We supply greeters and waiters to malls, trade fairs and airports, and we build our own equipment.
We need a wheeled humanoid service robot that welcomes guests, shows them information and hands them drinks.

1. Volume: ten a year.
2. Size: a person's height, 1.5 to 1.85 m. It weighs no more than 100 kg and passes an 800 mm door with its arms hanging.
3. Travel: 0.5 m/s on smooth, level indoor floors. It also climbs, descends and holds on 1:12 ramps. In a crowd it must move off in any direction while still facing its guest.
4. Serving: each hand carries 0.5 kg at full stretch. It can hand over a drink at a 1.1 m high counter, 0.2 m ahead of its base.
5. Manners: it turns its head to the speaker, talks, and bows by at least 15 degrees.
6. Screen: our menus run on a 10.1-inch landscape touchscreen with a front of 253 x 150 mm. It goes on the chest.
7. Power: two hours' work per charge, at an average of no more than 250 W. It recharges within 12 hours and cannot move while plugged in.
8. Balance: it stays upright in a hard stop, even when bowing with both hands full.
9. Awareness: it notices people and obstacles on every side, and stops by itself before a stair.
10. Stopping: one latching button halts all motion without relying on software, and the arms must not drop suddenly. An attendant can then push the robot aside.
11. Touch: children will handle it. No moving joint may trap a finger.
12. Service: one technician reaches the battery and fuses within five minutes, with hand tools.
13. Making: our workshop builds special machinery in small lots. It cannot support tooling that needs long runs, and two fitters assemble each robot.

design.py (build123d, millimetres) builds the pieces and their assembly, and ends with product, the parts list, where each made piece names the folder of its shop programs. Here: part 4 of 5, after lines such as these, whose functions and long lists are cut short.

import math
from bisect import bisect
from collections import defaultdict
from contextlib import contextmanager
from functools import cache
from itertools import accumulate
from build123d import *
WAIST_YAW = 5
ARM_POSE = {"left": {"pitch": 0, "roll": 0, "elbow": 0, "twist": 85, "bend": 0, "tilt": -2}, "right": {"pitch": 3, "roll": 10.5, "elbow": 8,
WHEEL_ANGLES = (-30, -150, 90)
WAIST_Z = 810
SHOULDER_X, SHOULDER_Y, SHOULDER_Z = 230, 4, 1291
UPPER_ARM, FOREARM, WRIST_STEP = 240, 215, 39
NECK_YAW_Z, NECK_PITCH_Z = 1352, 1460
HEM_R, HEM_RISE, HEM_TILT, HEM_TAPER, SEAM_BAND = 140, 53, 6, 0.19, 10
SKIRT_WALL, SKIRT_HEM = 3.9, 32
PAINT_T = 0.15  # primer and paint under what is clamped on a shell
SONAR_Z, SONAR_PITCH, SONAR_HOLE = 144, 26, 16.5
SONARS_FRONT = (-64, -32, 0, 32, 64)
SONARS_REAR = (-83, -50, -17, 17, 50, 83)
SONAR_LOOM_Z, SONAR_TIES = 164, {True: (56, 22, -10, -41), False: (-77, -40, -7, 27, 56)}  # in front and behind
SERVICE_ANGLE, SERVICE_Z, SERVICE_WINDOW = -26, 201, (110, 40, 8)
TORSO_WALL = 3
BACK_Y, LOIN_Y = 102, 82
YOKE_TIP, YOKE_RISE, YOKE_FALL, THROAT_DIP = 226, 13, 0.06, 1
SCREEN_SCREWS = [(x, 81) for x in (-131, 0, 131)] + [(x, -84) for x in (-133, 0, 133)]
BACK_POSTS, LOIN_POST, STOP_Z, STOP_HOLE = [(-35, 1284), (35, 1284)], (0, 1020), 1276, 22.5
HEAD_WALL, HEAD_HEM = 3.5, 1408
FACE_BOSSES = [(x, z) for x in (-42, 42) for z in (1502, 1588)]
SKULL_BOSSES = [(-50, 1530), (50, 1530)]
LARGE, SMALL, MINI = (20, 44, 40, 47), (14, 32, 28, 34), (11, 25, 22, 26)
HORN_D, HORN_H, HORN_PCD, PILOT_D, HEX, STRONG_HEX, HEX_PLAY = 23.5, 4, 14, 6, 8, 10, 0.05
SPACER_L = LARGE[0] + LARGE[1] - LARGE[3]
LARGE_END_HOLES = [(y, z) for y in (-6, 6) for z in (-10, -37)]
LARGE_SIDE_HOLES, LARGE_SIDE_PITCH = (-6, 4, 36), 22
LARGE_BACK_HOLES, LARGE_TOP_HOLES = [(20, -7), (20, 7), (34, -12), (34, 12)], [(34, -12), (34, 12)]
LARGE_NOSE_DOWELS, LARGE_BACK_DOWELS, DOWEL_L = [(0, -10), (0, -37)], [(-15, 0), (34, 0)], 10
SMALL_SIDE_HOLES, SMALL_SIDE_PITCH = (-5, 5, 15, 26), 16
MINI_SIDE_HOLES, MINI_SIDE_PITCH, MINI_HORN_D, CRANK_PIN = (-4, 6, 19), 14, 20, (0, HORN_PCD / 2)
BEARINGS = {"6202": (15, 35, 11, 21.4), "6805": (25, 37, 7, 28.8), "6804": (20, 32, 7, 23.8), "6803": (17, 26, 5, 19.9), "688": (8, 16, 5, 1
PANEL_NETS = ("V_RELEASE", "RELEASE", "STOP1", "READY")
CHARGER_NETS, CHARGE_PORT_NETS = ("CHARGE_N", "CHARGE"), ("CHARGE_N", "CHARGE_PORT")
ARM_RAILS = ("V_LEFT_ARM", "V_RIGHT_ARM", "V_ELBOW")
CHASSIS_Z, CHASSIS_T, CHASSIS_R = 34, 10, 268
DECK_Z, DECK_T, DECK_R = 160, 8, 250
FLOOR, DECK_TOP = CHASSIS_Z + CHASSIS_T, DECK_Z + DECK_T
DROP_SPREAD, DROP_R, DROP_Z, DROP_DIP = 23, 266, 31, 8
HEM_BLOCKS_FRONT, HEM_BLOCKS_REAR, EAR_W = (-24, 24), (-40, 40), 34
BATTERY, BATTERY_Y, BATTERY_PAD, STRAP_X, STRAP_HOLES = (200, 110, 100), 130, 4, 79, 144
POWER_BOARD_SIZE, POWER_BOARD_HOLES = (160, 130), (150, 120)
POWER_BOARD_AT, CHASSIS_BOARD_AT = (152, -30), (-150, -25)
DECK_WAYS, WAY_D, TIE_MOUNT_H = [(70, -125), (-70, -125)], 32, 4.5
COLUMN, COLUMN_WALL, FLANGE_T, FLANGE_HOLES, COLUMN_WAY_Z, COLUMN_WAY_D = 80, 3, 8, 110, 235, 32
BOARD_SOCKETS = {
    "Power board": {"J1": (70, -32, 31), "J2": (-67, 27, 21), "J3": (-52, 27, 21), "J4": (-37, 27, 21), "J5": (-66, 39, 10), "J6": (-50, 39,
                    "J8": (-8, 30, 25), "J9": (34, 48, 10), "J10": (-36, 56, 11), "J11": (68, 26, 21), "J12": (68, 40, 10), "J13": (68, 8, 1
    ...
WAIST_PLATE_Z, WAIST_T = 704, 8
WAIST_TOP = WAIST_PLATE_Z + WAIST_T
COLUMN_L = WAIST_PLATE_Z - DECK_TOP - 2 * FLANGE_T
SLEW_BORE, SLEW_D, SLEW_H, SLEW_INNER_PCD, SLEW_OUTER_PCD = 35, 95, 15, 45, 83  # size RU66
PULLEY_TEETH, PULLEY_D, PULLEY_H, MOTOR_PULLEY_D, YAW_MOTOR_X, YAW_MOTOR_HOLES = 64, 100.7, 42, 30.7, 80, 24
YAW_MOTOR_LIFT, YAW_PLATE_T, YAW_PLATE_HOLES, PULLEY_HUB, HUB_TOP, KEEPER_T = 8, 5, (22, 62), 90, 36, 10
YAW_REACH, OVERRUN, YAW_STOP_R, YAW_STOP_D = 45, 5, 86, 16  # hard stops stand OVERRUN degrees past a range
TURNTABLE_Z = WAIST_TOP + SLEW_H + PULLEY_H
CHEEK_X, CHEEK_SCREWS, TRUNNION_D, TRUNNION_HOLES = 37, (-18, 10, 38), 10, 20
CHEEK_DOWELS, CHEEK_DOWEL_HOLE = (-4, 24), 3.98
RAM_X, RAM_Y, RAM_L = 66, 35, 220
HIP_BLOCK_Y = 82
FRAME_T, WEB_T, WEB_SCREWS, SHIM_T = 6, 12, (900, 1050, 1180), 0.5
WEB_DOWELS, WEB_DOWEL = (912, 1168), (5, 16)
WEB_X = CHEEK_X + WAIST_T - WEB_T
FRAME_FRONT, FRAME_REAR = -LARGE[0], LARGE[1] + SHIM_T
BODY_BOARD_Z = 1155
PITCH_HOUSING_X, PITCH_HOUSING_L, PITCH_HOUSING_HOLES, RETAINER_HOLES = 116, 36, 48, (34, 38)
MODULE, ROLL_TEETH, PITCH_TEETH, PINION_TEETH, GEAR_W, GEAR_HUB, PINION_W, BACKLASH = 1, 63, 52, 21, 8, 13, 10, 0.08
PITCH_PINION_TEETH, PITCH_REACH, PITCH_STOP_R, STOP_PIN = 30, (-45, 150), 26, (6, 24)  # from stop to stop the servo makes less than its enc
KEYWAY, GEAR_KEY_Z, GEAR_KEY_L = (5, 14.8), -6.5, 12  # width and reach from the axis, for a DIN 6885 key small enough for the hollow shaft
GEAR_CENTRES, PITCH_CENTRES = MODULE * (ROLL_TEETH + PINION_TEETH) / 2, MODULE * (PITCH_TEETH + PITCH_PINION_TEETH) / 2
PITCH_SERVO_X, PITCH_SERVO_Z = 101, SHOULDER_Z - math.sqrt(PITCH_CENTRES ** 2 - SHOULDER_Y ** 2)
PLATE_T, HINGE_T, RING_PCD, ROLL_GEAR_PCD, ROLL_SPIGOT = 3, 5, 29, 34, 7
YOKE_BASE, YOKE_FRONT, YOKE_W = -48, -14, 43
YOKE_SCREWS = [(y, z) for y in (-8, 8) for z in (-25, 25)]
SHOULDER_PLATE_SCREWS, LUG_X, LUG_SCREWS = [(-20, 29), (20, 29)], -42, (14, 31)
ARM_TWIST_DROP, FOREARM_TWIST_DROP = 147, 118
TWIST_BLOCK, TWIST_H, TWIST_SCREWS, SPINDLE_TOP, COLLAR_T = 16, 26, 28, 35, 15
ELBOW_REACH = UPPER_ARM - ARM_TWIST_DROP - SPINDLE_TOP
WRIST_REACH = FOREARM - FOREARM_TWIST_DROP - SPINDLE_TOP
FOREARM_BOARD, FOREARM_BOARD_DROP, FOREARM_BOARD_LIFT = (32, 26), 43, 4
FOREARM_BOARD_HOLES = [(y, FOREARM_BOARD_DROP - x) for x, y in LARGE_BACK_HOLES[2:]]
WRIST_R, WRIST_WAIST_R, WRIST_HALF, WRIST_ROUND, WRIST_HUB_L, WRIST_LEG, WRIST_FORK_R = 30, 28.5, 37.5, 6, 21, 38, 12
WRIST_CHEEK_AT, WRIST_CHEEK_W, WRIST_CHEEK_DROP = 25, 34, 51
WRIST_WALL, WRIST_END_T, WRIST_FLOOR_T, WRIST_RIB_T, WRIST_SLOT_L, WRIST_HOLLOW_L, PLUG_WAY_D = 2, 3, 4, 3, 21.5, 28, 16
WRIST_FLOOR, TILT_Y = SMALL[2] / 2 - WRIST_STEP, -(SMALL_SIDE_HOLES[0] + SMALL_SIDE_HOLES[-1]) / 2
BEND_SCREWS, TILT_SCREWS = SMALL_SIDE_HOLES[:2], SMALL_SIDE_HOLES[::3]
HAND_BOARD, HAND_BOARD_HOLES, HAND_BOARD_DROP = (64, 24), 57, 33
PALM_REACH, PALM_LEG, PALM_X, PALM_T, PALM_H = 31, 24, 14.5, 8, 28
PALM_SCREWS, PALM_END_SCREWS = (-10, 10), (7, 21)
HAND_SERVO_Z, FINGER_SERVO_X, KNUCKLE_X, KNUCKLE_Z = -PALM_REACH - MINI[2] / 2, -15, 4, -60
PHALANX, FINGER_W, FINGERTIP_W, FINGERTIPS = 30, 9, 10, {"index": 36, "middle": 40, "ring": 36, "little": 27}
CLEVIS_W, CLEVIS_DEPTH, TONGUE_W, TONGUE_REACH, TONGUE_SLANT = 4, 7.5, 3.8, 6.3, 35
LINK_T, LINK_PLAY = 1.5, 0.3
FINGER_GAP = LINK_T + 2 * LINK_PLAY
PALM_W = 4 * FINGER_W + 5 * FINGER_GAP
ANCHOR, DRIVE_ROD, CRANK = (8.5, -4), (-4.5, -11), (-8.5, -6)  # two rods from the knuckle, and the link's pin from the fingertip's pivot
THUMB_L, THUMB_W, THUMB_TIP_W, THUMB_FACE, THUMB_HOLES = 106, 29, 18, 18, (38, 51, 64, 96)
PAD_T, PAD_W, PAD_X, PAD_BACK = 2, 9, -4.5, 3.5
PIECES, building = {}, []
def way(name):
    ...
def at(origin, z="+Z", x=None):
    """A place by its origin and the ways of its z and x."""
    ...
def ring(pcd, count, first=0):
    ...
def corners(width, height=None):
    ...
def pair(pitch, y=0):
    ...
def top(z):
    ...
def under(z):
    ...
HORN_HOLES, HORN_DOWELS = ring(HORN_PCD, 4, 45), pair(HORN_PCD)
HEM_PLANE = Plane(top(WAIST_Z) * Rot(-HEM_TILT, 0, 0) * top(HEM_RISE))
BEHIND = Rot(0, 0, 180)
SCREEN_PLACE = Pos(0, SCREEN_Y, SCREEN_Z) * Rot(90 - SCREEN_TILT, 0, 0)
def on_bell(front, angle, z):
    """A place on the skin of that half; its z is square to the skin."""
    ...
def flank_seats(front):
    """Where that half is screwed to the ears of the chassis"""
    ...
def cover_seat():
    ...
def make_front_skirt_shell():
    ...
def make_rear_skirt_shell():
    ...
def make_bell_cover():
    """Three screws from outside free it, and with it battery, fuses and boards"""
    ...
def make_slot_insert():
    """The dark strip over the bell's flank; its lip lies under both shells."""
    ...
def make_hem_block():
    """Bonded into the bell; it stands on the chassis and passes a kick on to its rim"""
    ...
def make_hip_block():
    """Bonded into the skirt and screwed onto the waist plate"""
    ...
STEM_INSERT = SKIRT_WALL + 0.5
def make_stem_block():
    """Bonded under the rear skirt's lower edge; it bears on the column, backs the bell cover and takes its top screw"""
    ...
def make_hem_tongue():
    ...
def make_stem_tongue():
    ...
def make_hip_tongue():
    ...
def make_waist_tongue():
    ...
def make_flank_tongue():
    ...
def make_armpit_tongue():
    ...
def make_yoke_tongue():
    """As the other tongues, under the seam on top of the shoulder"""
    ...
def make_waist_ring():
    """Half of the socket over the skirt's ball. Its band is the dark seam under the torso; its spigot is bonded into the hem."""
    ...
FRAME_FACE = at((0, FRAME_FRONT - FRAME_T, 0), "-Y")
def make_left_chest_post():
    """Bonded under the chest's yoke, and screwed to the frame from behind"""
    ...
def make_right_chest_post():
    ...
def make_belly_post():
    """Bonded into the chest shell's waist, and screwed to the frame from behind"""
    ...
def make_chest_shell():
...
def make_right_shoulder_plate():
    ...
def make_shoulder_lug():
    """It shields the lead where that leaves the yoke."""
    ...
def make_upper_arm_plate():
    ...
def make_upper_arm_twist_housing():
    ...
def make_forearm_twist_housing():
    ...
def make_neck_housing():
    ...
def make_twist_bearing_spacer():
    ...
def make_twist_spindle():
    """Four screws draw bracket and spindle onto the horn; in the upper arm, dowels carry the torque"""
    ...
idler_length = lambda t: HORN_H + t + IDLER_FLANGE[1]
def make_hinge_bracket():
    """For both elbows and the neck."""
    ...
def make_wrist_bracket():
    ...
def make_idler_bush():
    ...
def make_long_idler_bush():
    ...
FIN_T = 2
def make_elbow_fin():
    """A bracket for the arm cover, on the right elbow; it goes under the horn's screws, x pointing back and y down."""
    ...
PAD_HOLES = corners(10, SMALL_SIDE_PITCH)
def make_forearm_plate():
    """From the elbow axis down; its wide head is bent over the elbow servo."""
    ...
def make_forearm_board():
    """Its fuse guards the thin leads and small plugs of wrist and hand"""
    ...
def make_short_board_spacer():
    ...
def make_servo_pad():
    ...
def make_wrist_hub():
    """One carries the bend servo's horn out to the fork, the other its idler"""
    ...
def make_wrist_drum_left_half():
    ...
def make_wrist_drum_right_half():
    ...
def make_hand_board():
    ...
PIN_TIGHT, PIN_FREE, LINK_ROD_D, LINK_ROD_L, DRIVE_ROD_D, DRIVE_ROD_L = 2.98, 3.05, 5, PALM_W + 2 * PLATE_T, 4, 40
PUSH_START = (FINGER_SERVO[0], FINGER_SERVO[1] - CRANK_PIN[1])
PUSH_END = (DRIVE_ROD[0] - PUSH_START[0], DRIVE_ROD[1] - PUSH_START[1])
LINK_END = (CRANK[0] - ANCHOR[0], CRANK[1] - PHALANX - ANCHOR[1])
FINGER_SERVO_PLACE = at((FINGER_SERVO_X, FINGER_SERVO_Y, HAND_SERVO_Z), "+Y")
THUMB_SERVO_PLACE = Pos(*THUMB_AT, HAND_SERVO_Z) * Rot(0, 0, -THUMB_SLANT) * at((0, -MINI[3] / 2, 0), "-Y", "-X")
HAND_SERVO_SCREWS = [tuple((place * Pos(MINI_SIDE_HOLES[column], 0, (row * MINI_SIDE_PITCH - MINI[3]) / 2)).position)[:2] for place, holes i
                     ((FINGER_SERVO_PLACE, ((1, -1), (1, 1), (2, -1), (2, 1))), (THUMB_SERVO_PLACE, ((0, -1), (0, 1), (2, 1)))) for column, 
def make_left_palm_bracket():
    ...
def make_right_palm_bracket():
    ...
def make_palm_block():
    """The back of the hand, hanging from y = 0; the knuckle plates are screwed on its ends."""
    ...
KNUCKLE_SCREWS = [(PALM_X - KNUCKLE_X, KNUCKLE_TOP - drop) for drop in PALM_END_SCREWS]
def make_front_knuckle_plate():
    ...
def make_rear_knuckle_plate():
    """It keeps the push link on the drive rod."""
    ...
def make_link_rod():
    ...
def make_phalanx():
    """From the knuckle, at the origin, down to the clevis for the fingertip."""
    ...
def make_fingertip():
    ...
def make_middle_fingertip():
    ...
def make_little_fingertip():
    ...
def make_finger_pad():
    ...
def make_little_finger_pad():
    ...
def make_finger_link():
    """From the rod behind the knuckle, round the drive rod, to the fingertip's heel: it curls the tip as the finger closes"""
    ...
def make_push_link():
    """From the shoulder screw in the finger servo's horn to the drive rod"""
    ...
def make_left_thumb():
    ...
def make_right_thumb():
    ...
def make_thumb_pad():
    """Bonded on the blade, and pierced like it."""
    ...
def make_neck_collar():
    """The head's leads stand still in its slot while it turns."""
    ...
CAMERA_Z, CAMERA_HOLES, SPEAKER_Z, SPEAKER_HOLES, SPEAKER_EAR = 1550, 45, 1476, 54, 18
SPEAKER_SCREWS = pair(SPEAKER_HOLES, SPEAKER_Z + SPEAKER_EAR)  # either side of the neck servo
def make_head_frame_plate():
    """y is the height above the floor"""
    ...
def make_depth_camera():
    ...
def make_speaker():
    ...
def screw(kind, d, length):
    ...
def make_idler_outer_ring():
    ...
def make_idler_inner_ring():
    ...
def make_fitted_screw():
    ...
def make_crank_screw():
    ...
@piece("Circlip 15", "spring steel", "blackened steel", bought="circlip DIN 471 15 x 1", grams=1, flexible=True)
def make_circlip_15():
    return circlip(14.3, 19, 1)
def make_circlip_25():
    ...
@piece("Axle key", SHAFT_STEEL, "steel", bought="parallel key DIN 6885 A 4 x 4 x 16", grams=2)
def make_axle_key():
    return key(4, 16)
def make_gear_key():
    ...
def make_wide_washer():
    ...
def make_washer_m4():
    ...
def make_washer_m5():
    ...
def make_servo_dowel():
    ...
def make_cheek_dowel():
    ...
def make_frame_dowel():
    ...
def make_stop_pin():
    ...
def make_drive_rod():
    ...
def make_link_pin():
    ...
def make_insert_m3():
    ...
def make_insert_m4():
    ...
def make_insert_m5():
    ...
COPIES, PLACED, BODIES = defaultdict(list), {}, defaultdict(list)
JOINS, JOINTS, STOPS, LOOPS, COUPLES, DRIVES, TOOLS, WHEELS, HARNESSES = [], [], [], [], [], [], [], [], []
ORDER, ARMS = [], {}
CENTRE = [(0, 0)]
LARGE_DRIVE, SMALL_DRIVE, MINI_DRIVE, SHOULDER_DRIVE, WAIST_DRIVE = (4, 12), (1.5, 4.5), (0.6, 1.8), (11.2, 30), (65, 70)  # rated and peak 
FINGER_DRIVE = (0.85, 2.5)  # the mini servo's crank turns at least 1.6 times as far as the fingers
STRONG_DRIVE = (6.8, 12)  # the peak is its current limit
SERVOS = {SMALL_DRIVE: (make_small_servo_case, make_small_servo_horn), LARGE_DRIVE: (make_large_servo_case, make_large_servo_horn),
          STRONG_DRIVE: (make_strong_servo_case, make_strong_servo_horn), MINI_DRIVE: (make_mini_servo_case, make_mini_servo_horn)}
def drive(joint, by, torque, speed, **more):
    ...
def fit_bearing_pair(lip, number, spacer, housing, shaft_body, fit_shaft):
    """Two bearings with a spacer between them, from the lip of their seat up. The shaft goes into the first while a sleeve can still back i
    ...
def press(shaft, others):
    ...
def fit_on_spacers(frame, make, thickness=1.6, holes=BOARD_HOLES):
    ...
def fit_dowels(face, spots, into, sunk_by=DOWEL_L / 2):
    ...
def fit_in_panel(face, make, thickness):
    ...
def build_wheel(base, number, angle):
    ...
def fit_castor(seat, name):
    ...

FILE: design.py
def build_base(base):
    deck = base * top(DECK_TOP)
    (base * top(CHASSIS_Z)).fit(make_chassis_plate)
    for number, angle in enumerate(WHEEL_ANGLES, 1):
        build_wheel(base, number, angle)
    for number, place in enumerate(DROP_PLACES, 1):
        spot = base * place
        with base.group(f"drop sensor {number}"):
            spot.fit(make_drop_sensor_holder)
            (spot * Rot(DROP_DIP, 0, 0)).fit(make_drop_sensor, "-Y")
            (spot * DROP_BELLY).screws(DROP_SCREWS, 2.2, 13, "Tapping screw")
        (spot * DROP_FOOT * top(3)).screws(DROP_FEET, 4, 10, "Dry screw")
    for number, place in enumerate(CASTOR_PLACES, 1):
        fit_castor(base * top(CHASSIS_Z) * place, f"castor {number}")
    (base * top(FLOOR)).fit_all(make_deck_post, POSTS, 120)
    (base * under(CHASSIS_Z)).screws([(x, -y) for x, y in POSTS], 8, 20)
    with base.group("deck"):
        (base * top(DECK_Z)).fit(make_deck_plate)
        (base * top(DECK_Z)).fit_all(make_deck_grommet, DECK_WAYS)
        ties = stick_under_deck(base)
    deck.screws(POSTS, 8, 20)
    with base.group("column"):
        foot = deck.fit(make_column_flange)
        tube = (deck * top(FLANGE_T)).fit(make_column_tube, weld=foot)  # MIG fillet welds
        (deck * top(FLANGE_T + COLUMN_L)).fit(make_column_flange, weld=tube)
    deck.screws([(x, y, FLANGE_T) for x, y in corners(FLANGE_HOLES)], 8, 16)
    for side in ("+X", "-X"):
        (base * at(way(side) * (COLUMN / 2 - COLUMN_WALL) + Vector(0, 0, COLUMN_WAY_Z), side)).fit(make_column_grommet)
    panel = deck * Rot(0, 0, SERVICE_ANGLE) * Pos(0, SERVICE_R)
    with base.group("service panel"):
        panel.fit(make_service_panel)
        for k, make in enumerate((make_brake_release_switch, make_charge_socket, make_isolator_switch), -1):
            fit_in_panel(panel * at((k * SERVICE_PITCH, 0, SERVICE_Z - DECK_TOP), "+Y"), make, 2)
    (panel * top(2)).buttons(pair(76, -SERVICE_FOOT), 4, 10)
    tray = deck * Pos(0, BATTERY_Y)
    tray.fit(make_battery_tray)
    battery = (tray * top(2)).fit(make_battery)
    for spot in pair(2 * STRAP_X):
        (tray * Pos(*spot, 2 + BATTERY[2])).fit(make_battery_pad, glue=battery)
    (tray * top(2 + BATTERY[2] + BATTERY_PAD)).fit_all(make_battery_strap, pair(2 * STRAP_X), 120)
    (deck * top(4)).buttons(STRAP_SCREWS, 4, 10)
    fit_on_spacers(deck * Pos(*POWER_BOARD_AT) * Rot(0, 0, 90), make_power_board, holes=POWER_BOARD_HOLES)
    fit_on_spacers(deck * Pos(*CHASSIS_BOARD_AT) * Rot(0, 0, 90), make_chassis_board)
    return ties


def fit_trunnion(face, seat):
    face.fit(make_trunnion_pin, "-Z")
    (face * under(-3)).buttons(pair(TRUNNION_HOLES), 4, 8 if seat == FRAME_T else 10)


def build_waist(base):
    """Turntable and universal joint. Returns the frames of turntable and torso, both from the floor."""
    plate, motor = base * top(WAIST_TOP), base * Pos(YAW_MOTOR_X, 0, WAIST_TOP + YAW_MOTOR_LIFT)
    table = (base * top(WAIST_Z)).hinge("waist yaw", "turntable", "+Z", (-YAW_REACH, YAW_REACH), WAIST_YAW)
    cross = table.hinge("waist pitch", "waist cross", "+X", (-5, 20))
    torso = cross.hinge("waist roll", "torso", "+Y", (-10, 10))
    shaft = motor.hinge("waist motor", "waist motor shaft", "+Z")
    with base.group("waist plate"):
        (base * top(WAIST_PLATE_Z)).fit(make_waist_plate)
        plate.fit_all(make_yaw_stop_post, YAW_STOPS)
        (base * under(WAIST_PLATE_Z)).screws(YAW_STOPS, 8, 20)
    (base * under(WAIST_PLATE_Z - FLANGE_T)).screws(corners(FLANGE_HOLES), 8, 16)
    (motor * top(-YAW_MOTOR_LIFT)).fit_all(make_waist_motor_spacer, corners(*YAW_PLATE_HOLES))
    with motor.group("waist motor", travel=130):
        by = motor.step([motor.copy(make_waist_motor_case), shaft.copy(make_waist_motor_shaft)])
        motor.fit(make_waist_motor_plate)
        (motor * top(YAW_PLATE_T)).buttons(corners(YAW_MOTOR_HOLES), 4, 12)
        driver = shaft.fit(make_motor_pulley, press=by[1])
    (motor * top(YAW_PLATE_T)).fit_all(make_washer_m5, corners(*YAW_PLATE_HOLES))
    (motor * top(YAW_PLATE_T + 1)).screws(corners(*YAW_PLATE_HOLES), 5, 20)
    hub, floor = table * top(WAIST_TOP - WAIST_Z), table * top(TURNTABLE_Z - WAIST_Z)
    plate.step([plate.copy(make_turntable_bearing_outer_ring), hub.copy(make_turntable_bearing_inner_ring)])
    (plate * top(SLEW_H - 5)).screws(SLEW_OUTER_HOLES, 4, 16)
    pulleys = [driver, (hub * top(SLEW_H)).fit(make_waist_pulley)]
    belt = (plate * top(SLEW_H + 3.5)).fit(make_waist_belt)
    (hub * top(SLEW_H)).fit(make_belt_keeper, "-X")
    for seat in KEEPER_SEATS:
        (hub * top(SLEW_H) * seat * top(KEEPER_T)).buttons(CENTRE, 3, 16)
    COUPLES.append({"follows": "waist motor", "drive": "waist yaw", "between": pulleys, "belt": belt})
    drive("waist yaw", by, (15, 30), 30, brake=True)
    with table.group("lower yoke"):
        floor.fit(make_turntable_plate)
        for side in ARM_POSE:
            with table.group(f"{side} cheek"):
                cheek = (table.side(side) * at((CHEEK_X, 0, 0), "+X")).fit(make_waist_cheek)
                press(cheek, (floor.side(side) * under(WAIST_T + 6.5)).fit_all(make_cheek_dowel, [(CHEEK_X + WAIST_T / 2, -y) for y in CHEEK_DOWELS]))
            (floor.side(side) * under(0)).screws([(CHEEK_X + WAIST_T / 2, -y) for y in CHEEK_SCREWS], 5, 16)
    (floor * top(WAIST_T)).screws(SLEW_INNER_HOLES, 4, 60)
    with cross.group("cross"):
        centre = cross.fit(make_waist_cross)
        for face in CROSS_FACES:
            (cross * face * top(-10)).fit(make_needle_bearing, press=centre)
            (cross * face).fit(make_thrust_washer)
    for side in ARM_POSE:
        fit_trunnion(table.side(side) * at((CHEEK_X + WAIST_T, 0, 0), "-X"), WAIST_T)
    return table * top(-WAIST_Z), torso * top(-WAIST_Z)


def fit_pinion(frame, make=make_pinion):
    name = frame.fit(make)
    fit_end_screw(frame * top(PINION_W))
    return name


def fit_end_screw(end):
    end.fit(make_wide_washer, travel=20)
    (end * top(1)).buttons(CENTRE, 4, 8)


def mesh(driver, gear, count, own=PINION_TEETH):
    """The turn that brings a pinion's teeth into the gaps of its gear."""
    seen = driver.place.inverse() * gear.place
    toward, tooth = (math.degrees(math.atan2(v.Y, v.X)) for v in (-seen.position, seen.x_axis.direction))
    return Rot(0, 0, toward + 180 + (180 + (toward - tooth) * count) / own)


def build_geared_servo(frame, joint, clocked, case, output, gear):
    """A shoulder servo with its pinion, on the bench. Returns its case and its pinion."""
    shaft = frame.hinge(f"{joint} pinion", f"{joint} pinion", "+Z") * clocked
    by = frame.step([frame.copy(case), shaft.copy(output)])
    drive(joint, by, SHOULDER_DRIVE, 60)
    return by[0], fit_pinion(shaft * top(1), gear)


def build_twist(servo, output, housing_frame, housing, torque, name):
    """Servo, bearing block and spindle of a twist joint, on the bench."""
    spindle = fit_bearing_pair(housing_frame * top(4 - TWIST_H), "6804", make_twist_bearing_spacer, housing_frame.fit(housing), output.body, lambda: output.fit(make_twist_spindle))
    (housing_frame * top(-4.1)).fit(make_twist_bearing_spacer)
    if torque == STRONG_DRIVE:
        for end in (top(SPINDLE_TOP), under(HORN_H)):
            fit_dowels(output * end, HORN_DOWELS, spindle)
    drive(name, servo.step(servo_copies(servo, output, torque), "-Z"), torque, 120 if torque == SMALL_DRIVE else 90)


def servo_copies(servo, output, torque):
    return [frame.copy(make) for frame, make in zip((servo, output), SERVOS[torque])]


def leg_of(size):
    return HINGE_T if size == LARGE else PLATE_T


def fit_idler(output, size, bracket, servo_body):
    """The bearing is pressed in from outside, up to its flange."""
    back = output * under(-size[3])
    seat = back * top(idler_length(leg_of(size)) - BEARINGS["688"][2])
    outer, inner = seat.step([seat.copy(make_idler_outer_ring), seat.on(servo_body).copy(make_idler_inner_ring)])
    press(bracket, [outer])
    back.on(servo_body).fit(make_long_idler_bush if size == LARGE else make_idler_bush, "-Z", 12, press=inner)


def close_hinge(servo, output, size, beneath=0, hub=0):
    """Screws a bracket's leg to the horn, and the idler of the other to the servo's back. beneath: what else lies under the horn's screws."""
    t = leg_of(size)
    (output * top(HORN_H + hub + t + beneath)).buttons(HORN_HOLES, 3, 30 if hub else t + beneath + 5)
    idler = servo * under(-size[3] - hub - idler_length(t))
    idler.fit(make_washer_m4, travel=20)
    (idler * top(0.8)).buttons(CENTRE, 4, 35 if hub else 20 if size == LARGE else 16)


def build_torso(table, torso):
    """The frame with the shoulder and neck servos. Returns what the arms and the head go on."""
    front, rear = torso * FRAME_FACE, torso * at((0, FRAME_REAR + FRAME_T, 0), "+Y", "-X")
    neck_servo, shoulders = at((0, 0, 0), "+Z", "+Y"), {}
    yaw = torso * top(NECK_YAW_Z)
    neck, servos = yaw.hinge("neck yaw", "neck", "+Z", (-45, 45)), [yaw * neck_servo]
    servo_screws = PITCH_SERVO_SCREWS + shifted((0, NECK_YAW_Z), LARGE_END_HOLES + pair(TWIST_SCREWS, TWIST_BLOCK / 2))
    with torso.group("torso frame"):
        fit_dowels(front * under(-FRAME_T), [(x, -z) for x, z in PITCH_SERVO_DOWELS], (front * top(-FRAME_T)).fit(make_torso_frame_plate))
        for side, pose in ARM_POSE.items():
            with torso.group(f"{side} frame web", "+Y"):
                web = (flank := torso.side(side) * at((WEB_X, 0, 0), "+X")).fit(make_torso_frame_web)
                for x, edge in ((FRAME_FRONT, "-X"), (FRAME_REAR, "+X")):
                    press(web, (flank * at((x, 0, WEB_T / 2), edge) * top(FRAME_T - WEB_DOWEL[1])).fit_all(make_frame_dowel, [(z, 0) for z in WEB_DOWELS]))
            centre = torso.side(side) * Pos(SHOULDER_X, SHOULDER_Y, SHOULDER_Z)
            shoulder = centre.hinge(f"{side} shoulder pitch", f"{side} shoulder", "-X", PITCH_REACH, pose["pitch"])
            servos.append(servo := torso.side(side) * at((PITCH_SERVO_X, 0, PITCH_SERVO_Z), "+X"))
            with torso.group(f"{side} shoulder pitch servo", "+Y"):
                clocked = mesh(servo, shoulder * PITCH_SHAFT, PITCH_TEETH, PITCH_PINION_TEETH)
                _, driver = build_geared_servo(servo, f"{side} shoulder pitch", clocked, make_strong_servo_case, make_strong_servo_shaft, make_pitch_pinion)
            shoulders[side] = centre, shoulder, driver
        with yaw.group("neck drive"):
            build_twist(yaw * neck_servo, neck * neck_servo, yaw * neck_servo * under(0), make_neck_housing, LARGE_DRIVE, "neck yaw")
        front.screws(FRAME_SCREWS, 5, 16)
        front.buttons(servo_screws, 3, 12)
        for servo in servos:
            (servo * at((LARGE[1], 0, 0), "+X")).fit(make_servo_shim)
        with rear.group("rear frame plate"):
            (rear * top(-FRAME_T)).fit(make_rear_frame_plate)
            rear.fit_all(make_back_post, BACK_POSTS)
            rear.fit_all(make_loin_post, [LOIN_POST])
            (torso * at((0, FRAME_REAR, 0), "-Y")).buttons([*BACK_POSTS, LOIN_POST], 4, 12)
        rear.screws(FRAME_SCREWS, 5, 16)
        rear.buttons(servo_screws, 3, 12)
    for face in (front, rear):
        fit_trunnion(face * Pos(0, WAIST_Z) * under(0), FRAME_T)
    for side, joint, other in (("left", "waist pitch", "waist roll"), ("right", "waist roll", "waist pitch")):
        drive(joint, fit_actuator(table.side(side), torso.side(side), side), WAIST_DRIVE, 11, brake=True, **{"with": other})
    fit_on_spacers(front * Pos(0, BODY_BOARD_Z), make_computer, 2)
    fit_on_spacers(rear * Pos(0, BODY_BOARD_Z), make_body_board)
    return shoulders, neck


def fit_actuator(table, torso, side):
    """Both rams push together to bow, and against each other to lean."""
    name, foot = f"{side} waist actuator", Pos(RAM_X, RAM_Y, WAIST_Z)
    eyes = [table * foot * at((0, 0, 0), "+X"), torso * foot * at((0, 0, RAM_L), "+X")]
    for eye in eyes:
        (eye * top(CHEEK_X + WAIST_T - RAM_X)).fit(make_rod_end_spacer)
    by = [(torso * foot).on(name).copy(make_waist_actuator_body), (torso * foot).on(f"{name} rod").copy(make_waist_actuator_rod)]
    torso.step(by + [eye.copy(make_rod_end_ball) for eye in eyes], "+X")
    for eye, length in zip(eyes, (35, 40)):
        (eye * top(6)).screws(CENTRE, 8, length)
    JOINTS.append({"name": f"{name} eye", "type": "ball", "on": "torso", "moves": name, "at": eyes[1].point(), "axis": (0, 0, 1), "range": [-5, 5]})
    JOINTS.append({"name": f"{name} stroke", "type": "slide", "on": name, "moves": f"{name} rod", "at": eyes[0].point(), "axis": (0, 0, -1), "range": [-15, 24]})
    LOOPS.append({"between": [f"{name} rod", "turntable"], "type": "ball", "at": eyes[0].point(), "axis": eyes[0].way("+Z")})
    return by


FINGERS = {"index": (make_fingertip, make_finger_pad), "middle": (make_middle_fingertip, make_finger_pad), "ring": (make_fingertip, make_finger_pad),
           "little": (make_little_fingertip, make_little_finger_pad)}


def build_hand(hand, side, servo_body):
    name, left, web = f"{side} fingers", side == "left", hand * top(PLATE_T - PALM_REACH)
    bracket = (hand * top(-PALM_REACH)).fit(make_left_palm_bracket if left else make_right_palm_bracket)
    fit_idler(hand * at((SMALL[3] / 2, 0, 0), "+X"), SMALL, bracket, servo_body)
    thumb_servo, finger_servo, palm = hand * THUMB_SERVO_PLACE, hand * FINGER_SERVO_PLACE, hand * at((KNUCKLE_X, 0, KNUCKLE_Z), "-Y")
    thumb = thumb_servo.hinge(f"{side} thumb", f"{side} thumb", "-Z", (-3, 82))
    knuckle = palm.hinge(name, name, "-Z", (0, 60))  # there the curled tips close on the palm
    crank = finger_servo.hinge(f"{name} crank", f"{name} crank", "+Z")
    drive(name, hand.step(servo_copies(finger_servo, crank * Rot(0, 0, 45), MINI_DRIVE), "-Z"), FINGER_DRIVE, 60)
    drive(f"{side} thumb", hand.step(servo_copies(thumb_servo, thumb, MINI_DRIVE), "-Z"), MINI_DRIVE, 85)
    web.buttons(HAND_SERVO_SCREWS)
    with hand.group(name, "-Z"):
        front = (palm * top(PALM_W / 2)).fit(make_front_knuckle_plate)
        press(front, (palm * top(-LINK_ROD_L / 2)).fit_all(make_link_rod, [(0, 0), ANCHOR], 60))
        back = (hand * at((PALM_X, 0, -PALM_REACH), "+X")).fit(make_palm_block)
        (palm * top(LINK_ROD_L / 2)).buttons(KNUCKLE_SCREWS)
        drive_rod = None
        for k, finger in enumerate(FINGERS, 1):
            level = top(PALM_W / 2 - k * (FINGER_W + FINGER_GAP))
            phalanx = build_finger(palm * level, knuckle * level, side, finger)
            drive_rod = drive_rod or (knuckle * Pos(*DRIVE_ROD, LINK_PLAY - PALM_W / 2)).fit(make_drive_rod, "-Z")
            press(phalanx, [drive_rod])
    web.buttons([(PALM_X, y) for y in PALM_SCREWS])
    push = (palm * Pos(*PUSH_START, LINK_PLAY - PALM_W / 2)).on(crank.body).hinge(f"{name} push link", f"{name} push link", "-Z")
    LOOPS.append({"between": [push.body, name], "at": push.point(*PUSH_END, LINK_T / 2), "axis": push.way("+Z")})
    push.fit(make_push_link, "-Z")
    (crank * Pos(*CRANK_PIN, HORN_H)).fit(make_crank_screw)
    (palm * top(-LINK_ROD_L / 2)).fit(make_rear_knuckle_plate, "-Z")
    (palm * under(-LINK_ROD_L / 2)).buttons([(x, -y) for x, y in KNUCKLE_SCREWS])
    with thumb.group(f"{side} thumb"):
        blade = (thumb * top(HORN_H)).fit(make_left_thumb if left else make_right_thumb)
        (thumb * at((-THUMB_FACE - PAD_T, 0, HORN_H - PLATE_T), "+X", "-Z")).fit(make_thumb_pad, "-Z", glue=blade)
    (thumb * top(HORN_H + PLATE_T)).buttons(HORN_HOLES)
    TOOLS.append({"on": back, "at": palm.point(-15, -15), "payload_kg": 0.5})


def build_finger(palm, knuckle, side, finger):
    """Link and finger slide onto their rods. Returns the phalanx."""
    name, (make_tip, make_pad) = f"{side} {finger} finger", FINGERS[finger]
    tip = (knuckle * Pos(0, -PHALANX, FINGER_W / 2)).hinge(f"{name} tip", f"{name} tip", "-Z")
    bar = (palm * Pos(*ANCHOR, FINGER_W + LINK_PLAY)).hinge(f"{name} link", f"{name} link", "-Z")
    LOOPS.append({"between": [bar.body, tip.body], "at": bar.point(*LINK_END, LINK_T / 2), "axis": bar.way("+Z")})
    bar.fit(make_finger_link, "-Z")
    with knuckle.group(name, "-Z"):
        end = (tip * top(-FINGERTIP_W / 2)).fit(make_tip)
        (tip * Pos(*CRANK, 0.2 - TONGUE_W / 2)).fit(make_servo_dowel, press=end)  # it stands out further than the link can wander
        (tip * at((PAD_X, PAD_BACK - FINGERTIPS[finger], 0), "-X")).fit(make_pad, glue=end)
        phalanx = knuckle.fit(make_phalanx, "+Y")
        (knuckle * Pos(0, -PHALANX, 0.5)).fit(make_link_pin, press=phalanx)
    return phalanx

def build_arm(side, centre, shoulder, pitch_pinion):
    """The whole arm, with its pitch bearings and gear, is built on the bench; it slides into the frame and is held by four screws."""
    pose, left = ARM_POSE[side], side == "left"
    upper = shoulder.hinge(f"{side} shoulder roll", f"{side} upper arm", "-Y", (-5, 85), pose["roll"])
    elbow = (upper * top(-ARM_TWIST_DROP - TWIST_H / 2)).hinge(f"{side} upper-arm twist", f"{side} elbow", "-Z", (-90, 90)) * top(ARM_TWIST_DROP + TWIST_H / 2 - UPPER_ARM)
    fore = elbow.hinge(f"{side} elbow", f"{side} forearm", "-X", (0, 120), pose["elbow"])
    fork = (fore * top(-FOREARM_TWIST_DROP - TWIST_H / 2)).hinge(f"{side} forearm twist", f"{side} wrist fork", "-Z", (-105, 105), pose["twist"]) * top(FOREARM_TWIST_DROP + TWIST_H / 2 - FOREARM)
    wrist = fork.hinge(f"{side} wrist bend", f"{side} wrist", "+Y", (-60, 60), pose["bend"])
    low = wrist * Pos(0, TILT_Y, -WRIST_STEP)
    hand = low.hinge(f"{side} wrist tilt", f"{side} hand", "+X", (-30, 30), pose["tilt"])
    shaft, seat = shoulder * PITCH_SHAFT, centre * PITCH_SHAFT * under(PITCH_HOUSING_L)
    ARMS[side] = centre, shoulder, upper, elbow, fore, fork, wrist, hand
    down, nose, tail = at((0, 0, 0), "-Z", "+Y"), LARGE[0], LARGE[1]

    with centre.group(f"{side} arm", "+X"):
        # shoulder
        yoke, axle = shoulder * at((0, YOKE_FRONT, 0), "+Y", "-X"), upper * at((0, -nose, 0), "+Y")
        block_of_yoke = yoke.fit(make_left_shoulder_yoke if left else make_right_shoulder_yoke)
        (shoulder * at((0, YOKE_FRONT, 0), "-Y")).fit(make_left_shoulder_plate if left else make_right_shoulder_plate)
        (shoulder * at((0, YOKE_FRONT - PLATE_T, 0), "-Y")).buttons(SHOULDER_PLATE_SCREWS, 4, 10)
        fit_bearing_pair(yoke * top(2), "6803", make_roll_bearing_spacer, block_of_yoke, upper.body, lambda: axle.fit(make_roll_axle, "-Z"))
        sun = shoulder * at((0, YOKE_FRONT + YOKE_W + GEAR_W, 0), "-Y", "-X")
        roll_gear = sun.fit(make_roll_gear, "-Z")
        (sun * under(0)).screws(ring(ROLL_GEAR_PCD, 6, 30), 3, 14)
        lug = shoulder * at((LUG_X, YOKE_FRONT, 0), "-Y")
        lug.fit(make_shoulder_lug)
        (lug * top(2)).buttons([(0, y) for y in LUG_SCREWS], 3, 6)
        journal = shaft.fit(make_shoulder_shaft, "-Z")
        (shaft * under(PITCH_SHAFT_END - 8)).screws(YOKE_SCREWS, 4, 16)
        (shaft * Pos(*PITCH_DOGS[0]) * under(PITCH_SHAFT_END)).fit(make_stop_pin, press=journal)
        with seat.group(f"{side} shoulder housing"):
            housing = seat.fit(make_shoulder_housing)
            press(housing, (seat * under(STOP_PIN[1] / 2)).fit_all(make_stop_pin, PITCH_STOPS))
            fit_bearing_pair(seat * top(2), "6805", make_shoulder_bearing_spacer, housing, shoulder.body, lambda: journal)
            (seat * top(PITCH_HOUSING_L)).fit(make_bearing_retainer)
            (seat * top(PITCH_HOUSING_L + 2)).buttons(corners(*RETAINER_HOLES))
        (shaft * at((9.5, 0, GEAR_KEY_Z), "+X", "+Z")).fit(make_gear_key, [(0, 0, 4), (-30, 0, 0)])
        pitch_gear = (shaft * top(-GEAR_HUB)).fit(make_pitch_gear, "-Z")
        (shaft * top(-GEAR_HUB - 1.2)).fit(make_circlip_25, "-Z", 20)
        (axle * under(nose + tail)).fit(make_roll_axle_sleeve, "-Z")

        # upper arm
        front, rear = upper * at((0, -nose - PLATE_T, 0), "-Y"), upper * at((0, tail + PLATE_T, 0), "+Y", "-X")
        twist_screws = [(y, -ARM_TWIST_DROP - z) for y, z in LARGE_END_HOLES] + pair(TWIST_SCREWS, -ARM_TWIST_DROP - TWIST_BLOCK / 2)
        front_plate = (front * top(-PLATE_T)).fit(make_upper_arm_plate)
        front.buttons(ring(RING_PCD, 8, 22.5))
        servo = upper * at((0, LARGE[3] - nose, -GEAR_CENTRES), "+Y", "-Z")
        with servo.group(f"{side} shoulder roll servo", "+X"):
            _, roll_pinion = build_geared_servo(servo, f"{side} shoulder roll", mesh(servo, sun, ROLL_TEETH), make_large_servo_case, make_large_servo_shaft, make_pinion)
        fit_dowels(servo * under(-LARGE[3]), LARGE_BACK_DOWELS, front_plate, DOWEL_L - PLATE_T)
        front.buttons([(y, -GEAR_CENTRES - x) for x, y in LARGE_BACK_HOLES])
        twist = upper * top(-ARM_TWIST_DROP) * down
        with upper.group(f"{side} upper-arm twist", "-Z"):
            build_twist(twist, elbow * top(UPPER_ARM - ARM_TWIST_DROP) * down, twist * under(0), make_upper_arm_twist_housing, STRONG_DRIVE, f"{side} upper-arm twist")
        front.buttons(twist_screws)
        servo.fit_all(make_servo_spacer, LARGE_TOP_HOLES)
        servo.fit(make_roll_pinion_guard)
        (rear * top(-PLATE_T)).fit(make_upper_arm_plate)
        rear.buttons(twist_screws)
        rear.buttons([(y, -GEAR_CENTRES - x) for x, y in LARGE_TOP_HOLES], 3, 25)
        rear.buttons(CENTRE, 6, 12)

        # elbow
        web, across = elbow * under(ELBOW_REACH), at((LARGE[3] / 2, 0, 0), "+X", "-Z")
        bracket = web.fit(make_hinge_bracket)
        fit_idler(elbow * across, LARGE, bracket, fore.body)
        (web * top(HINGE_T)).screws(HORN_HOLES, 3, 40)
        drive(f"{side} elbow", fore.step(servo_copies(fore * across, elbow * across, STRONG_DRIVE), "-Z"), STRONG_DRIVE, 90)
        leg = elbow * across * top(HORN_H + HINGE_T)
        fit_dowels(leg, HORN_DOWELS, bracket, DOWEL_L)
        if not left:
            (leg * Rot(0, 0, 90)).fit(make_elbow_fin)
        close_hinge(fore * across, elbow * across, LARGE, 0 if left else FIN_T)

        # forearm
        twist = fore * top(-FOREARM_TWIST_DROP)
        plates = [fore * Rot(0, 0, a) * at((0, -LARGE[2] / 2, 0), "-Y") for a in (0, 180)]
        elbow_screws, pad = [s for x in LARGE_SIDE_HOLES[::2] for s in pair(LARGE_SIDE_PITCH, -x)], Pos(0, SMALL[3] / 2 - FOREARM_TWIST_DROP)
        for plate in plates:
            plate.fit(make_forearm_plate)
            (plate * top(PLATE_T)).buttons(elbow_screws)
        with fore.group(f"{side} forearm twist", "-Z"):
            build_twist(twist * under(0), fork * top(FOREARM - FOREARM_TWIST_DROP) * down, twist * Rot(0, 0, 90), make_forearm_twist_housing, SMALL_DRIVE, f"{side} forearm twist")
        for plate in plates:
            (plate * top(PLATE_T)).buttons(pair(TWIST_SCREWS, -FOREARM_TWIST_DROP - TWIST_BLOCK / 2))
            (plate * pad * under(0)).fit(make_servo_pad, "+X")
            (plate * pad * top(PLATE_T)).screws(PAD_HOLES, 3, 14)
        back = fore * at((-LARGE[3] / 2, 0, -FOREARM_BOARD_DROP), "-X", "-Y")
        back.fit_all(make_short_board_spacer, FOREARM_BOARD_HOLES)
        (back * top(FOREARM_BOARD_LIFT)).fit(make_forearm_board)
        (back * top(FOREARM_BOARD_LIFT + 1.6)).buttons(FOREARM_BOARD_HOLES, 3, 10)

        # wrist
        web, bend, tilt = fork * at((0, 0, WRIST_REACH), "-Z", "-Y"), at((0, -SMALL[3] / 2, 0), "-Y", "+Z"), at((SMALL[3] / 2, 0, 0), "+X")
        fit_idler(fork * bend * top(-WRIST_HUB_L), SMALL, web.fit(make_wrist_bracket), wrist.body)
        (web * top(PLATE_T)).screws(HORN_HOLES, 3, 40)
        with wrist.group(f"{side} wrist", "-Z"):
            drive(f"{side} wrist tilt", low.step(servo_copies(low * tilt, hand * tilt, SMALL_DRIVE)), SMALL_DRIVE, 120)
            halves = (make_wrist_drum_left_half, make_wrist_drum_right_half)
            for half, make in zip((wrist, wrist * BEHIND), halves if left else halves[::-1]):
                (half * at((0, 0, 0), "-Y")).fit(make)
            (wrist * Pos(0, TILT_Y, WRIST_FLOOR + WRIST_FLOOR_T)).buttons([s for y in TILT_SCREWS for s in pair(SMALL_SIDE_PITCH, y)], 3, 10)
            drive(f"{side} wrist bend", wrist.step(servo_copies(wrist * bend, fork * bend, SMALL_DRIVE)), SMALL_DRIVE, 120)
            (wrist * at((-SMALL[2] / 2 - WRIST_RIB_T, 0, 0), "-X", "-Y")).buttons([s for z in BEND_SCREWS for s in pair(SMALL_SIDE_PITCH, z)])
            (fork * bend * top(HORN_H)).fit(make_wrist_hub)
            (wrist * bend * under(-SMALL[3])).fit(make_wrist_hub)
        close_hinge(wrist * bend, fork * bend, SMALL, hub=WRIST_HUB_L)
        with hand.group(f"{side} hand", "-Z"):
            build_hand(hand, side, wrist.body)
        close_hinge(low * tilt, hand * tilt, SMALL)
        cheeks = wrist * at((-WRIST_CHEEK_W / 2, 0, -HAND_BOARD_DROP), "-X", "-Y")
        cheeks.fit_all(make_servo_spacer, pair(HAND_BOARD_HOLES))
        (cheeks * top(SPACER_L)).fit(make_hand_board)
        (cheeks * top(SPACER_L + 1.6)).buttons(pair(HAND_BOARD_HOLES), 3, 25)
    ahead, behind = (seat * at((y - SHOULDER_Y, 0, PITCH_HOUSING_L / 2 - 2), out) for y, out in ((FRAME_FRONT - FRAME_T, "-X"), (FRAME_REAR + FRAME_T, "+X")))
    ahead.fit_all(make_fitted_screw, pair(PITCH_HOUSING_HOLES))
    behind.screws(pair(PITCH_HOUSING_HOLES), 5, 16)
    for joint, ratio, gears in (("pitch", PITCH_TEETH / PITCH_PINION_TEETH, [pitch_pinion, pitch_gear]), ("roll", -ROLL_TEETH / PINION_TEETH, [roll_pinion, roll_gear])):
        COUPLES.append({"follows": f"{side} shoulder {joint} pinion", "drive": f"{side} shoulder {joint}", "ratio": ratio, "between": gears})


def build_head(neck):
    """Returns the head's frame, from the floor, and the tie for its loom."""
    web, across = neck * top(SPINDLE_TOP + COLLAR_T), at((LARGE[3] / 2, 0, 0), "+X", "+Z")
    pivot = neck * top(NECK_PITCH_Z - NECK_YAW_Z)
    head = pivot.hinge("neck pitch", "head", "+X", (-52, 18))
    (neck * top(SPINDLE_TOP)).fit(make_neck_collar)
    fit_idler(pivot * across, LARGE, web.fit(make_hinge_bracket), "head")
    (web * top(HINGE_T)).screws(HORN_HOLES, 3, 55)
    drive("neck pitch", head.step(servo_copies(head * across, pivot * across, LARGE_DRIVE)), LARGE_DRIVE, 60)
    close_hinge(head * across, pivot * across, LARGE)
    head *= top(-NECK_PITCH_Z)
    face = head * at((0, HEAD_PLATE_Y - PLATE_T, 0), "-Y")
    tie = stuck_on((face * top(-PLATE_T)).fit(make_head_frame_plate), face, (0, SPEAKER_Z, 0), "+Z", "+Y", 6)
    face.buttons([s for x in LARGE_SIDE_HOLES[::2] for s in pair(LARGE_SIDE_PITCH, NECK_PITCH_Z + x)])
    face.fit_all(make_servo_spacer, pair(CAMERA_HOLES, CAMERA_Z) + SPEAKER_SCREWS)
    (face * Pos(0, CAMERA_Z, SPACER_L)).fit(make_depth_camera)
    (head * at((0, HEAD_PLATE_Y, 0), "+Y", "-X")).buttons(pair(CAMERA_HOLES, CAMERA_Z), 3, 25)
    (face * Pos(0, SPEAKER_Z, SPACER_L)).fit(make_speaker)
    (face * top(SPACER_L + 5)).screws(SPEAKER_SCREWS, 3, 25, "Dry screw")
    return head, tie


def bond_into_rims(frame, shell, *makes):
    JOINS.extend([frame.step([flank.copy(make)], "+Y")[0], shell, "glue"] for make in makes for flank in (frame, frame * BEHIND))


def fit_sonars(half, front, shell):
    """Returns the modules, and the tie that follows each but the last along its loom."""
    angles, sense, modules, ties = SONARS_FRONT[::-1] if front else SONARS_REAR, -1 if front else 1, [], []
    for angle in angles:
        spot = half * on_bell(front, angle, SONAR_Z) * top(-SONAR_BACK)
        spot.fit(make_sonar_holder, "-Z", glue=shell)
        modules.append(spot.fit(make_sonar_module, "-Z"))
        (spot * under(0)).screws([(x, -y) for x, y in SONAR_SCREWS], 2.2, 6.5, "Tapping screw")
    for angle in SONAR_TIES[front]:
        ties.append(stuck_on(shell, half * on_bell(front, angle, SONAR_LOOM_Z), (0, 0, -SKIRT_WALL - 0.1), "-Z", (sense, 0, 0), 5))
    return modules, ties


def fit_skirt(base):
    back = base * BEHIND
    for half, make in ((base, make_front_skirt_shell), (back, make_rear_skirt_shell), (back, make_bell_cover)):
        front, hip, bell = half is base, make is not make_bell_cover, make is not make_rear_skirt_shell
        with half.group(make.name.lower(), "-Y", 320):
            shell = half.fit(make)
            if hip:
                half.fit(make_hip_block, "+Y", glue=shell)
            if bell:
                for angle in HEM_BLOCKS_FRONT if front else HEM_BLOCKS_REAR:
                    (half * Rot(0, 0, angle)).fit(make_hem_block, "+Y", glue=shell)
                wire_sonars(half, front, *fit_sonars(half, front, shell))
            else:
                stem = half.fit(make_stem_block, "+Y", glue=shell)
                (half * cover_seat() * top(-STEM_INSERT)).fit(make_insert_m4, press=stem)  # knurled and heat-set
            if front:
                bond_into_rims(base, shell, make_slot_insert, make_hem_tongue, make_stem_tongue, make_hip_tongue)
        if hip:
            (half * top(WAIST_TOP + 8)).fit_all(make_washer_m5, pair(24, -HIP_BLOCK_Y), 200)
            (half * top(WAIST_TOP + 9)).fit_all(screw("Skirt screw", 5, 16), pair(24, -HIP_BLOCK_Y), 200)
        for seat in flank_seats(front) if bell else ():
            (half * seat * top(0.05)).screws(CENTRE, 4, 12, "Dry screw")
    (back * cover_seat() * top(PAINT_T)).fit(make_wide_washer)
    (back * cover_seat() * top(PAINT_T + 1)).screws(CENTRE, 4, 12, "Dry screw")


def fit_torso_shells(torso):
    screen, hem = torso * SCREEN_PLACE, torso * HEM_PLANE.location * top(-HEM_RISE)
    behind_posts = torso * FRAME_FACE * under(0)
    with torso.group("chest shell", "-Y", 200):
        shell = torso.fit(make_chest_shell)
        bond_into_rims(torso, shell, make_waist_tongue, make_yoke_tongue)
        hem.fit(make_waist_ring, "-Z", glue=shell)
        for make, spots in ((make_right_chest_post, CHEST_SCREWS[:1]), (make_left_chest_post, CHEST_SCREWS[1:2]), (make_belly_post, CHEST_SCREWS[2:])):
            press(torso.fit(make, "+Y", glue=shell), behind_posts.fit_all(make_insert_m5, [(x, -z) for x, z in spots]))  # knurled and heat-set
        torso.step([screen.copy(make_touchscreen)], [(0, 10, -2.3), (0, 42, -44), (0, 120, 0)])
        (screen * top(0.05)).screws([(x, y, -THROAT_DIP if x == 0 and y > 0 else 0) for x, y in SCREEN_SCREWS], 3, 8, "Screen screw")  # on the paint
    (behind_posts * top(FRAME_T)).fit_all(screw("Dry screw", 5, 16), [(x, -z) for x, z in CHEST_SCREWS], 100)
    back = torso * at((0, BACK_Y, 0), "+Y", "-X")
    with back.group("back shell", travel=200):
        shell = (torso * BEHIND).fit(make_back_shell)
        bond_into_rims(torso * BEHIND, shell, make_flank_tongue, make_armpit_tongue)
        (hem * BEHIND).fit(make_waist_ring, "-Z", glue=shell)
        fit_in_panel(back * Pos(0, STOP_Z, PAINT_T), make_stop_button, TORSO_WALL + PAINT_T)
    posts = [*BACK_POSTS, (*LOIN_POST, LOIN_Y - BACK_Y)]
    (back * top(PAINT_T)).fit_all(make_wide_washer, posts)
    (back * top(PAINT_T + 1)).screws(posts, 4, 10, "Dry screw")


def fit_head_shells(head):
    with head.group("face", "-Y"):
        shell = head.fit(make_face_shell)
        press(shell, (head * at((0, HEAD_PLATE_Y - PLATE_T, 0), "+Y", "-X")).fit_all(make_insert_m3, FACE_BOSSES))  # knurled and heat-set
        head.fit(make_visor_window, "-Y", glue=shell)
        (head * top(HEAD_HEM - 3)).fit(make_head_trim, "-Z", glue=shell)
    plate = head * at((0, HEAD_PLATE_Y, 0), "+Y", "-X")
    plate.buttons(FACE_BOSSES)
    (head * BEHIND).fit(make_rear_head_shell, "-Y", 120)
    (plate * top(4)).buttons(SKULL_BOSSES)


# ================================================================ wiring
# Rails
#   VBAT, VFUSED  battery 22.2 V, through the isolator and a 30 A fuse
#   CHARGE        4 A from the charge socket through a diode and a 7.5 A fuse to the battery's own charge port, with a return of its own: it charges with the isolator off
#   STOP1, STOP2  VL, 0.5 A, through the two contacts of the stop button. READY is STOP1 behind the NC contacts of charge socket and brake key.
#                 READY and STOP2 each feed one relay's coil and one safe-torque-off input of every wheel driver, and READY gates the precharge:
#                 button, charging plug or key cut all drives within 30 ms, with no firmware in the path.
#   VMID          VFUSED behind the relay of READY. No resistor loads it, so the wheels' motors turn freely when the robot is pushed.
#   VM            VMID behind the relay of STOP2. At a stop the brakes of wheels and waist close, the rams hold, and a resistor across VM lets the arms down on their motors.
#                 Both rails return only on a reset: the chassis board checks the chain (SEE_READY) and both relays (SEE_VMID, SEE_VM), closes one (RUN) and precharges round the other (START).
#   V_WHEEL1..3   VMID, 10 A each: wheel loom to the drivers, which feed phases, Hall sensors, encoder and brake coil by three leads each
#   RELEASE       VFUSED, 2 A, through the key switch of the service panel: it lifts the wheel brakes, to push the robot
#   V_WAIST       VM, 3 A: waist motor lead
#   V_LEFT_ARM, V_RIGHT_ARM   VM, 7.5 A each (4.5 A at rated load), all in AWG18 and VH plugs: main loom, body board, the four large servos, and as V_ELBOW to the forearm board
#   V_ARM         V_ELBOW, 2.5 A on the forearm board (1.5 A at rated load), in AWG22 and EH plugs: forearm twist, hand board, wrist, thumb and fingers
#   V_TRUNK       VM, 7.5 A: main loom to the body board; from there 3 A each to the neck and both waist actuators
#   VL            VFUSED, 3 A, stays on: chassis board, body board, relay coils, screen (1 A) and computer (2.5 A), whose USB feeds the camera
#   +5V           1 A converter on chassis board (sonars, drop sensors) and on body board (speaker)
# RS-485: BUS joins computer and both boards; DRIVE the chassis board, wheel drivers and waist motor; SERVO the body board, servos and actuators,
# each of which has its driver and encoder inside.

STAND_OFF = {"JST EH": 2.2, "JST GH": 3.5, "JST PH": 2.4, "JST XH": 2.8, "JST VH": 5.5, "HDMI": 30, "XT30": 10, "XT60": 14, "MR30": 10, "USB-A": 24, "USB-C": 20, "screw": 2}


class Stop:
    """An end or a hold of a harness; the free length starts at point, along way."""

    def __init__(self, name, entry, point, way):
        self.name, self.entry, self.point, self.way = name.lower().replace(" ", "_").replace("-", "_"), entry, point, way

def plug(copy, socket, kind="JST EH 4", **more):
    make, frame = PIECES[copy.rsplit("-", 1)[0]], PLACED[copy]
    make()
    mouth, out, row = make.sockets[socket]
    mouth, out = frame.point(*mouth), frame.way(out)
    stand_off = next(v for family, v in STAND_OFF.items() if kind.startswith(family))
    return Stop(f"{copy} {socket}", {"on": copy, "by": kind, "at": mouth, "out": out, "row": frame.way(row), "keyed": "numbered sleeve", **more}, mouth + out * stand_off, out)


def drive_plug(joint, socket, **more):
    case = next(d["by"][0] for d in DRIVES if d["joint"] == joint)
    return plug(case, socket, "JST VH 4" if case.startswith(("Large", "Strong")) else "JST EH 4", **more)


def board_plug(name, ref, number=1, angled=0, **more):
    """angled: how far toward -y the wires leave an angled socket."""
    x, y, z = BOARD_SOCKETS[name][ref]
    place = Plane(COPIES[name][number - 1])
    return Stop(f"{name} {ref}", {"board": f"{name}-{number}", "ref": ref, "keyed": "numbered sleeve", **more}, place.from_local_coords((x, y - angled, z)), -place.y_dir if angled else place.z_dir)


def hold(frame, spot, along, tie=None):
    """A cable tie round that copy, or a loose breakout."""
    point, along = frame.point(*spot), frame.way(along).normalized()
    return Stop("tie" if tie else "breakout", {**({"tie": tie} if tie else {}), "at": point, "along": along}, point, along)


def stuck_on(copy, frame, spot, up, along, bundle):
    """Sticks a mount on that copy, for a bundle so thick."""
    seat = frame * at(spot, up, along)
    return hold(seat, (0, 0, TIE_MOUNT_H + bundle / 2 + 0.2), "+X", seat.fit(make_tie_mount, travel=30, glue=copy))


def run(*way, cover=None):
    """Ends and holds in turn, each hold along its way; between them points, and the slack in mm beyond the curve through these."""
    via, points, slack = [way[0]], [], 1
    for item in way[1:]:
        if isinstance(item, Vector):
            points.append(item)
        elif isinstance(item, Stop):
            curve = Edge.make_spline([via[-1].point, *points, item.point], [via[-1].way, item.way if "along" in item.entry else -item.way], scale=False)
            via += [math.ceil(curve.length + slack), *points, item]
            points, slack = [], 1
        else:
            slack = item
    return via, cover


def wires(a, b, nets, sizes, amps, first=1):
    """Pin for pin; at a they start from pin first."""
    return [[net, (a, first + k), (b, 1 + k), size, current] for k, (net, size, current) in enumerate(zip(nets, sizes, amps))]


def coloured(size, colours, jacket="silicone "):
    return [f"{size} {jacket}{colour}" for colour in colours.split()]


def cable(a, b, kind, d, nets, colours, amps, first=1):
    """A jacketed cable, pin for pin like wires()."""
    cores = [[net, str(first + k), str(1 + k), colour, current] for k, (net, colour, current) in enumerate(zip(nets, colours.split(), amps))]
    return {"kind": kind, "d": d, "from": a.name, "to": b.name, "cores": cores}


def harness(name, runs, cores=(), after=None, cables=()):
    stops = list(dict.fromkeys(s for via, _ in runs for s in via if isinstance(s, Stop)))
    holds = [s for s in stops if "along" in s.entry]
    names = {s: f"{s.name}{holds.index(s) + 1}" if s in holds else s.name for s in stops}
    HARNESSES.append({"name": name[0].upper() + name[1:], "after": after or ORDER[-1]["put"][0],
                      "ends": {names[s]: s.entry for s in stops if s not in holds}, "holds": {names[s]: s.entry for s in holds},
                      "runs": [{"via": [names[s] if isinstance(s, Stop) else s for s in via], **({"cover": cover} if cover else {})} for via, cover in runs],
                      "wires": [[net, f"{names[a]}.{i}", f"{names[b]}.{j}", *rest] for net, (a, i), (b, j), *rest in cores],
                      "cables": [{"from": stops[0].name, "to": stops[-1].name, **one} for one in cables]})


def through(frame, *spots):
    return [frame.point(*spot) for spot in spots]


def servo_wires(a, b, rail, amps, bus="SERVO"):
    """The supply pair bears its rail's fuse. VH contacts take no wire under AWG22."""
    signal = "AWG22" if "JST VH 4" in (a.entry.get("by"), b.entry.get("by")) else "AWG26"
    sizes = coloured("AWG18" if rail in ARM_RAILS else "AWG22", "black red") + coloured(signal, "orange white")
    return wires(a, b, ("GND", rail, f"{bus}_A", f"{bus}_B"), sizes, (amps, amps, 0.05, 0.05))


def servo_lead(name, rail, amps, *way, cover="twisted", bus="SERVO"):
    harness(f"{name} lead", [run(*way, cover=cover)], servo_wires(way[0], way[-1], rail, amps, bus))


def wire_wheel(module, number):
    for job, unit, kind, way, nets, sizes, amps in (
            ("phases", "Wheel motor stator", "MR30", [(86, 8, 143), (116, 82, 132)], "UVW", coloured("AWG16", "yellow green blue"), 7),
            ("sensors", "Wheel motor stator", "JST PH 7", [(88, 24, 126), (117, 75, 110)], ("HALL_5V", "GND", "HALL_A", "HALL_B", "HALL_C", "ENCODER_A", "ENCODER_B"),
             coloured("AWG26", "red black yellow green blue white grey"), 0.05),
            ("coil", "Wheel brake", "JST PH 2", [(103, 14, 120), (119, 60, 104)], ("BRAKE_P", "BRAKE_N"), coloured("AWG24", "red black"), 0.25)):
        a, b = plug(f"{unit}-{number}", job, kind), plug(f"Wheel driver-{number}", job, kind)
        harness(f"wheel {number} {job} lead", [run(a, *through(module, *way), b)], wires(a, b, nets, sizes, [amps] * len(nets)))


def stick_under_deck(base):
    """Returns the ties of the three wheel leads, and those of the drop sensor loom's two branches, by the sensor that each leads to."""
    def ties(bundle, *spots):
        return [stuck_on("Deck plate-1", base, (x, y, DECK_Z), "-Z", (*turn(angle, [(1, 0)])[0], 0), bundle) for x, y, angle in spots]

    def branch(sense, angles):
        return {number: ties(4, *[(*turn(a, [(180, 0)])[0], a + 90 * sense) for a in before]) for number, before in angles.items()}
    return ([ties(6, (150, -35, 45)), ties(6, (-40, -155, 195)), ties(6, (25, -35, 110), (-75, 110, 120))],
            [branch(1, {1: [-70], 2: [-26], 5: [12, 50]}), branch(-1, {3: [-156], 6: [-192, -230]})])


def wire_supply(base):
    battery, switch, board = plug("Battery-1", "out", "XT60"), plug("Isolator switch-1", "terminals", "screw", pitch=6), board_plug("Power board", "J1")
    fork = hold(base, (172, 82, 244), "-Y")
    harness("battery lead", [run(battery, base.point(154, 106, 242), fork), run(switch, *through(base, (174, 170, 210), (176, 125, 238)), fork), run(fork, base.point(181, 50, 237), board)],
            [["GND", (battery, 1), (board, 1), "AWG12 silicone black", 25], ["CELLS", (battery, 2), (switch, 1), "AWG12 silicone red", 25],
             ["VBAT", (switch, 2), (board, 2), "AWG12 silicone red", 25]])
    inlet, key_switch = (plug(f"{name}-1", "terminals", "screw", pitch=4) for name in ("Charge socket", "Brake release switch"))
    charge, release, tie = board_plug("Power board", "J11"), board_plug("Power board", "J12"), stuck_on("Deck plate-1", base, (120, 120, DECK_TOP), "+Z", "-Y", 5)
    harness("charging lead", [run(inlet, *through(base, (113, 200, 230), (120, 164, 196)), tie), run(key_switch, *through(base, (92, 212, 240), (117, 172, 210)), tie),
                              run(tie, *through(base, (124, 78, 196), (126, 52, 220)), charge), run(tie, *through(base, (116, 76, 188), (112, 50, 205)), release)],
            wires(inlet, charge, CHARGER_NETS, coloured("AWG18", "black red"), (4, 4))
            + wires(key_switch, release, PANEL_NETS[:2], coloured("AWG24", "orange violet"), (0.75, 0.75))
            + [["STOP1", (release, 3), (inlet, 3), "AWG24 silicone blue", 0.1], ["UNPLUGGED", (inlet, 4), (key_switch, 3), "AWG24 silicone grey", 0.1],
               ["READY", (key_switch, 4), (release, 4), "AWG24 silicone yellow", 0.1]])
    a, b = plug("Battery-1", "charge", "XT30"), board_plug("Power board", "J13")
    harness("charge port lead", [run(a, *through(base, (134, 80, 241), (143, 50, 229)), b)], wires(a, b, CHARGE_PORT_NETS, coloured("AWG18", "black red"), (4, 4)))
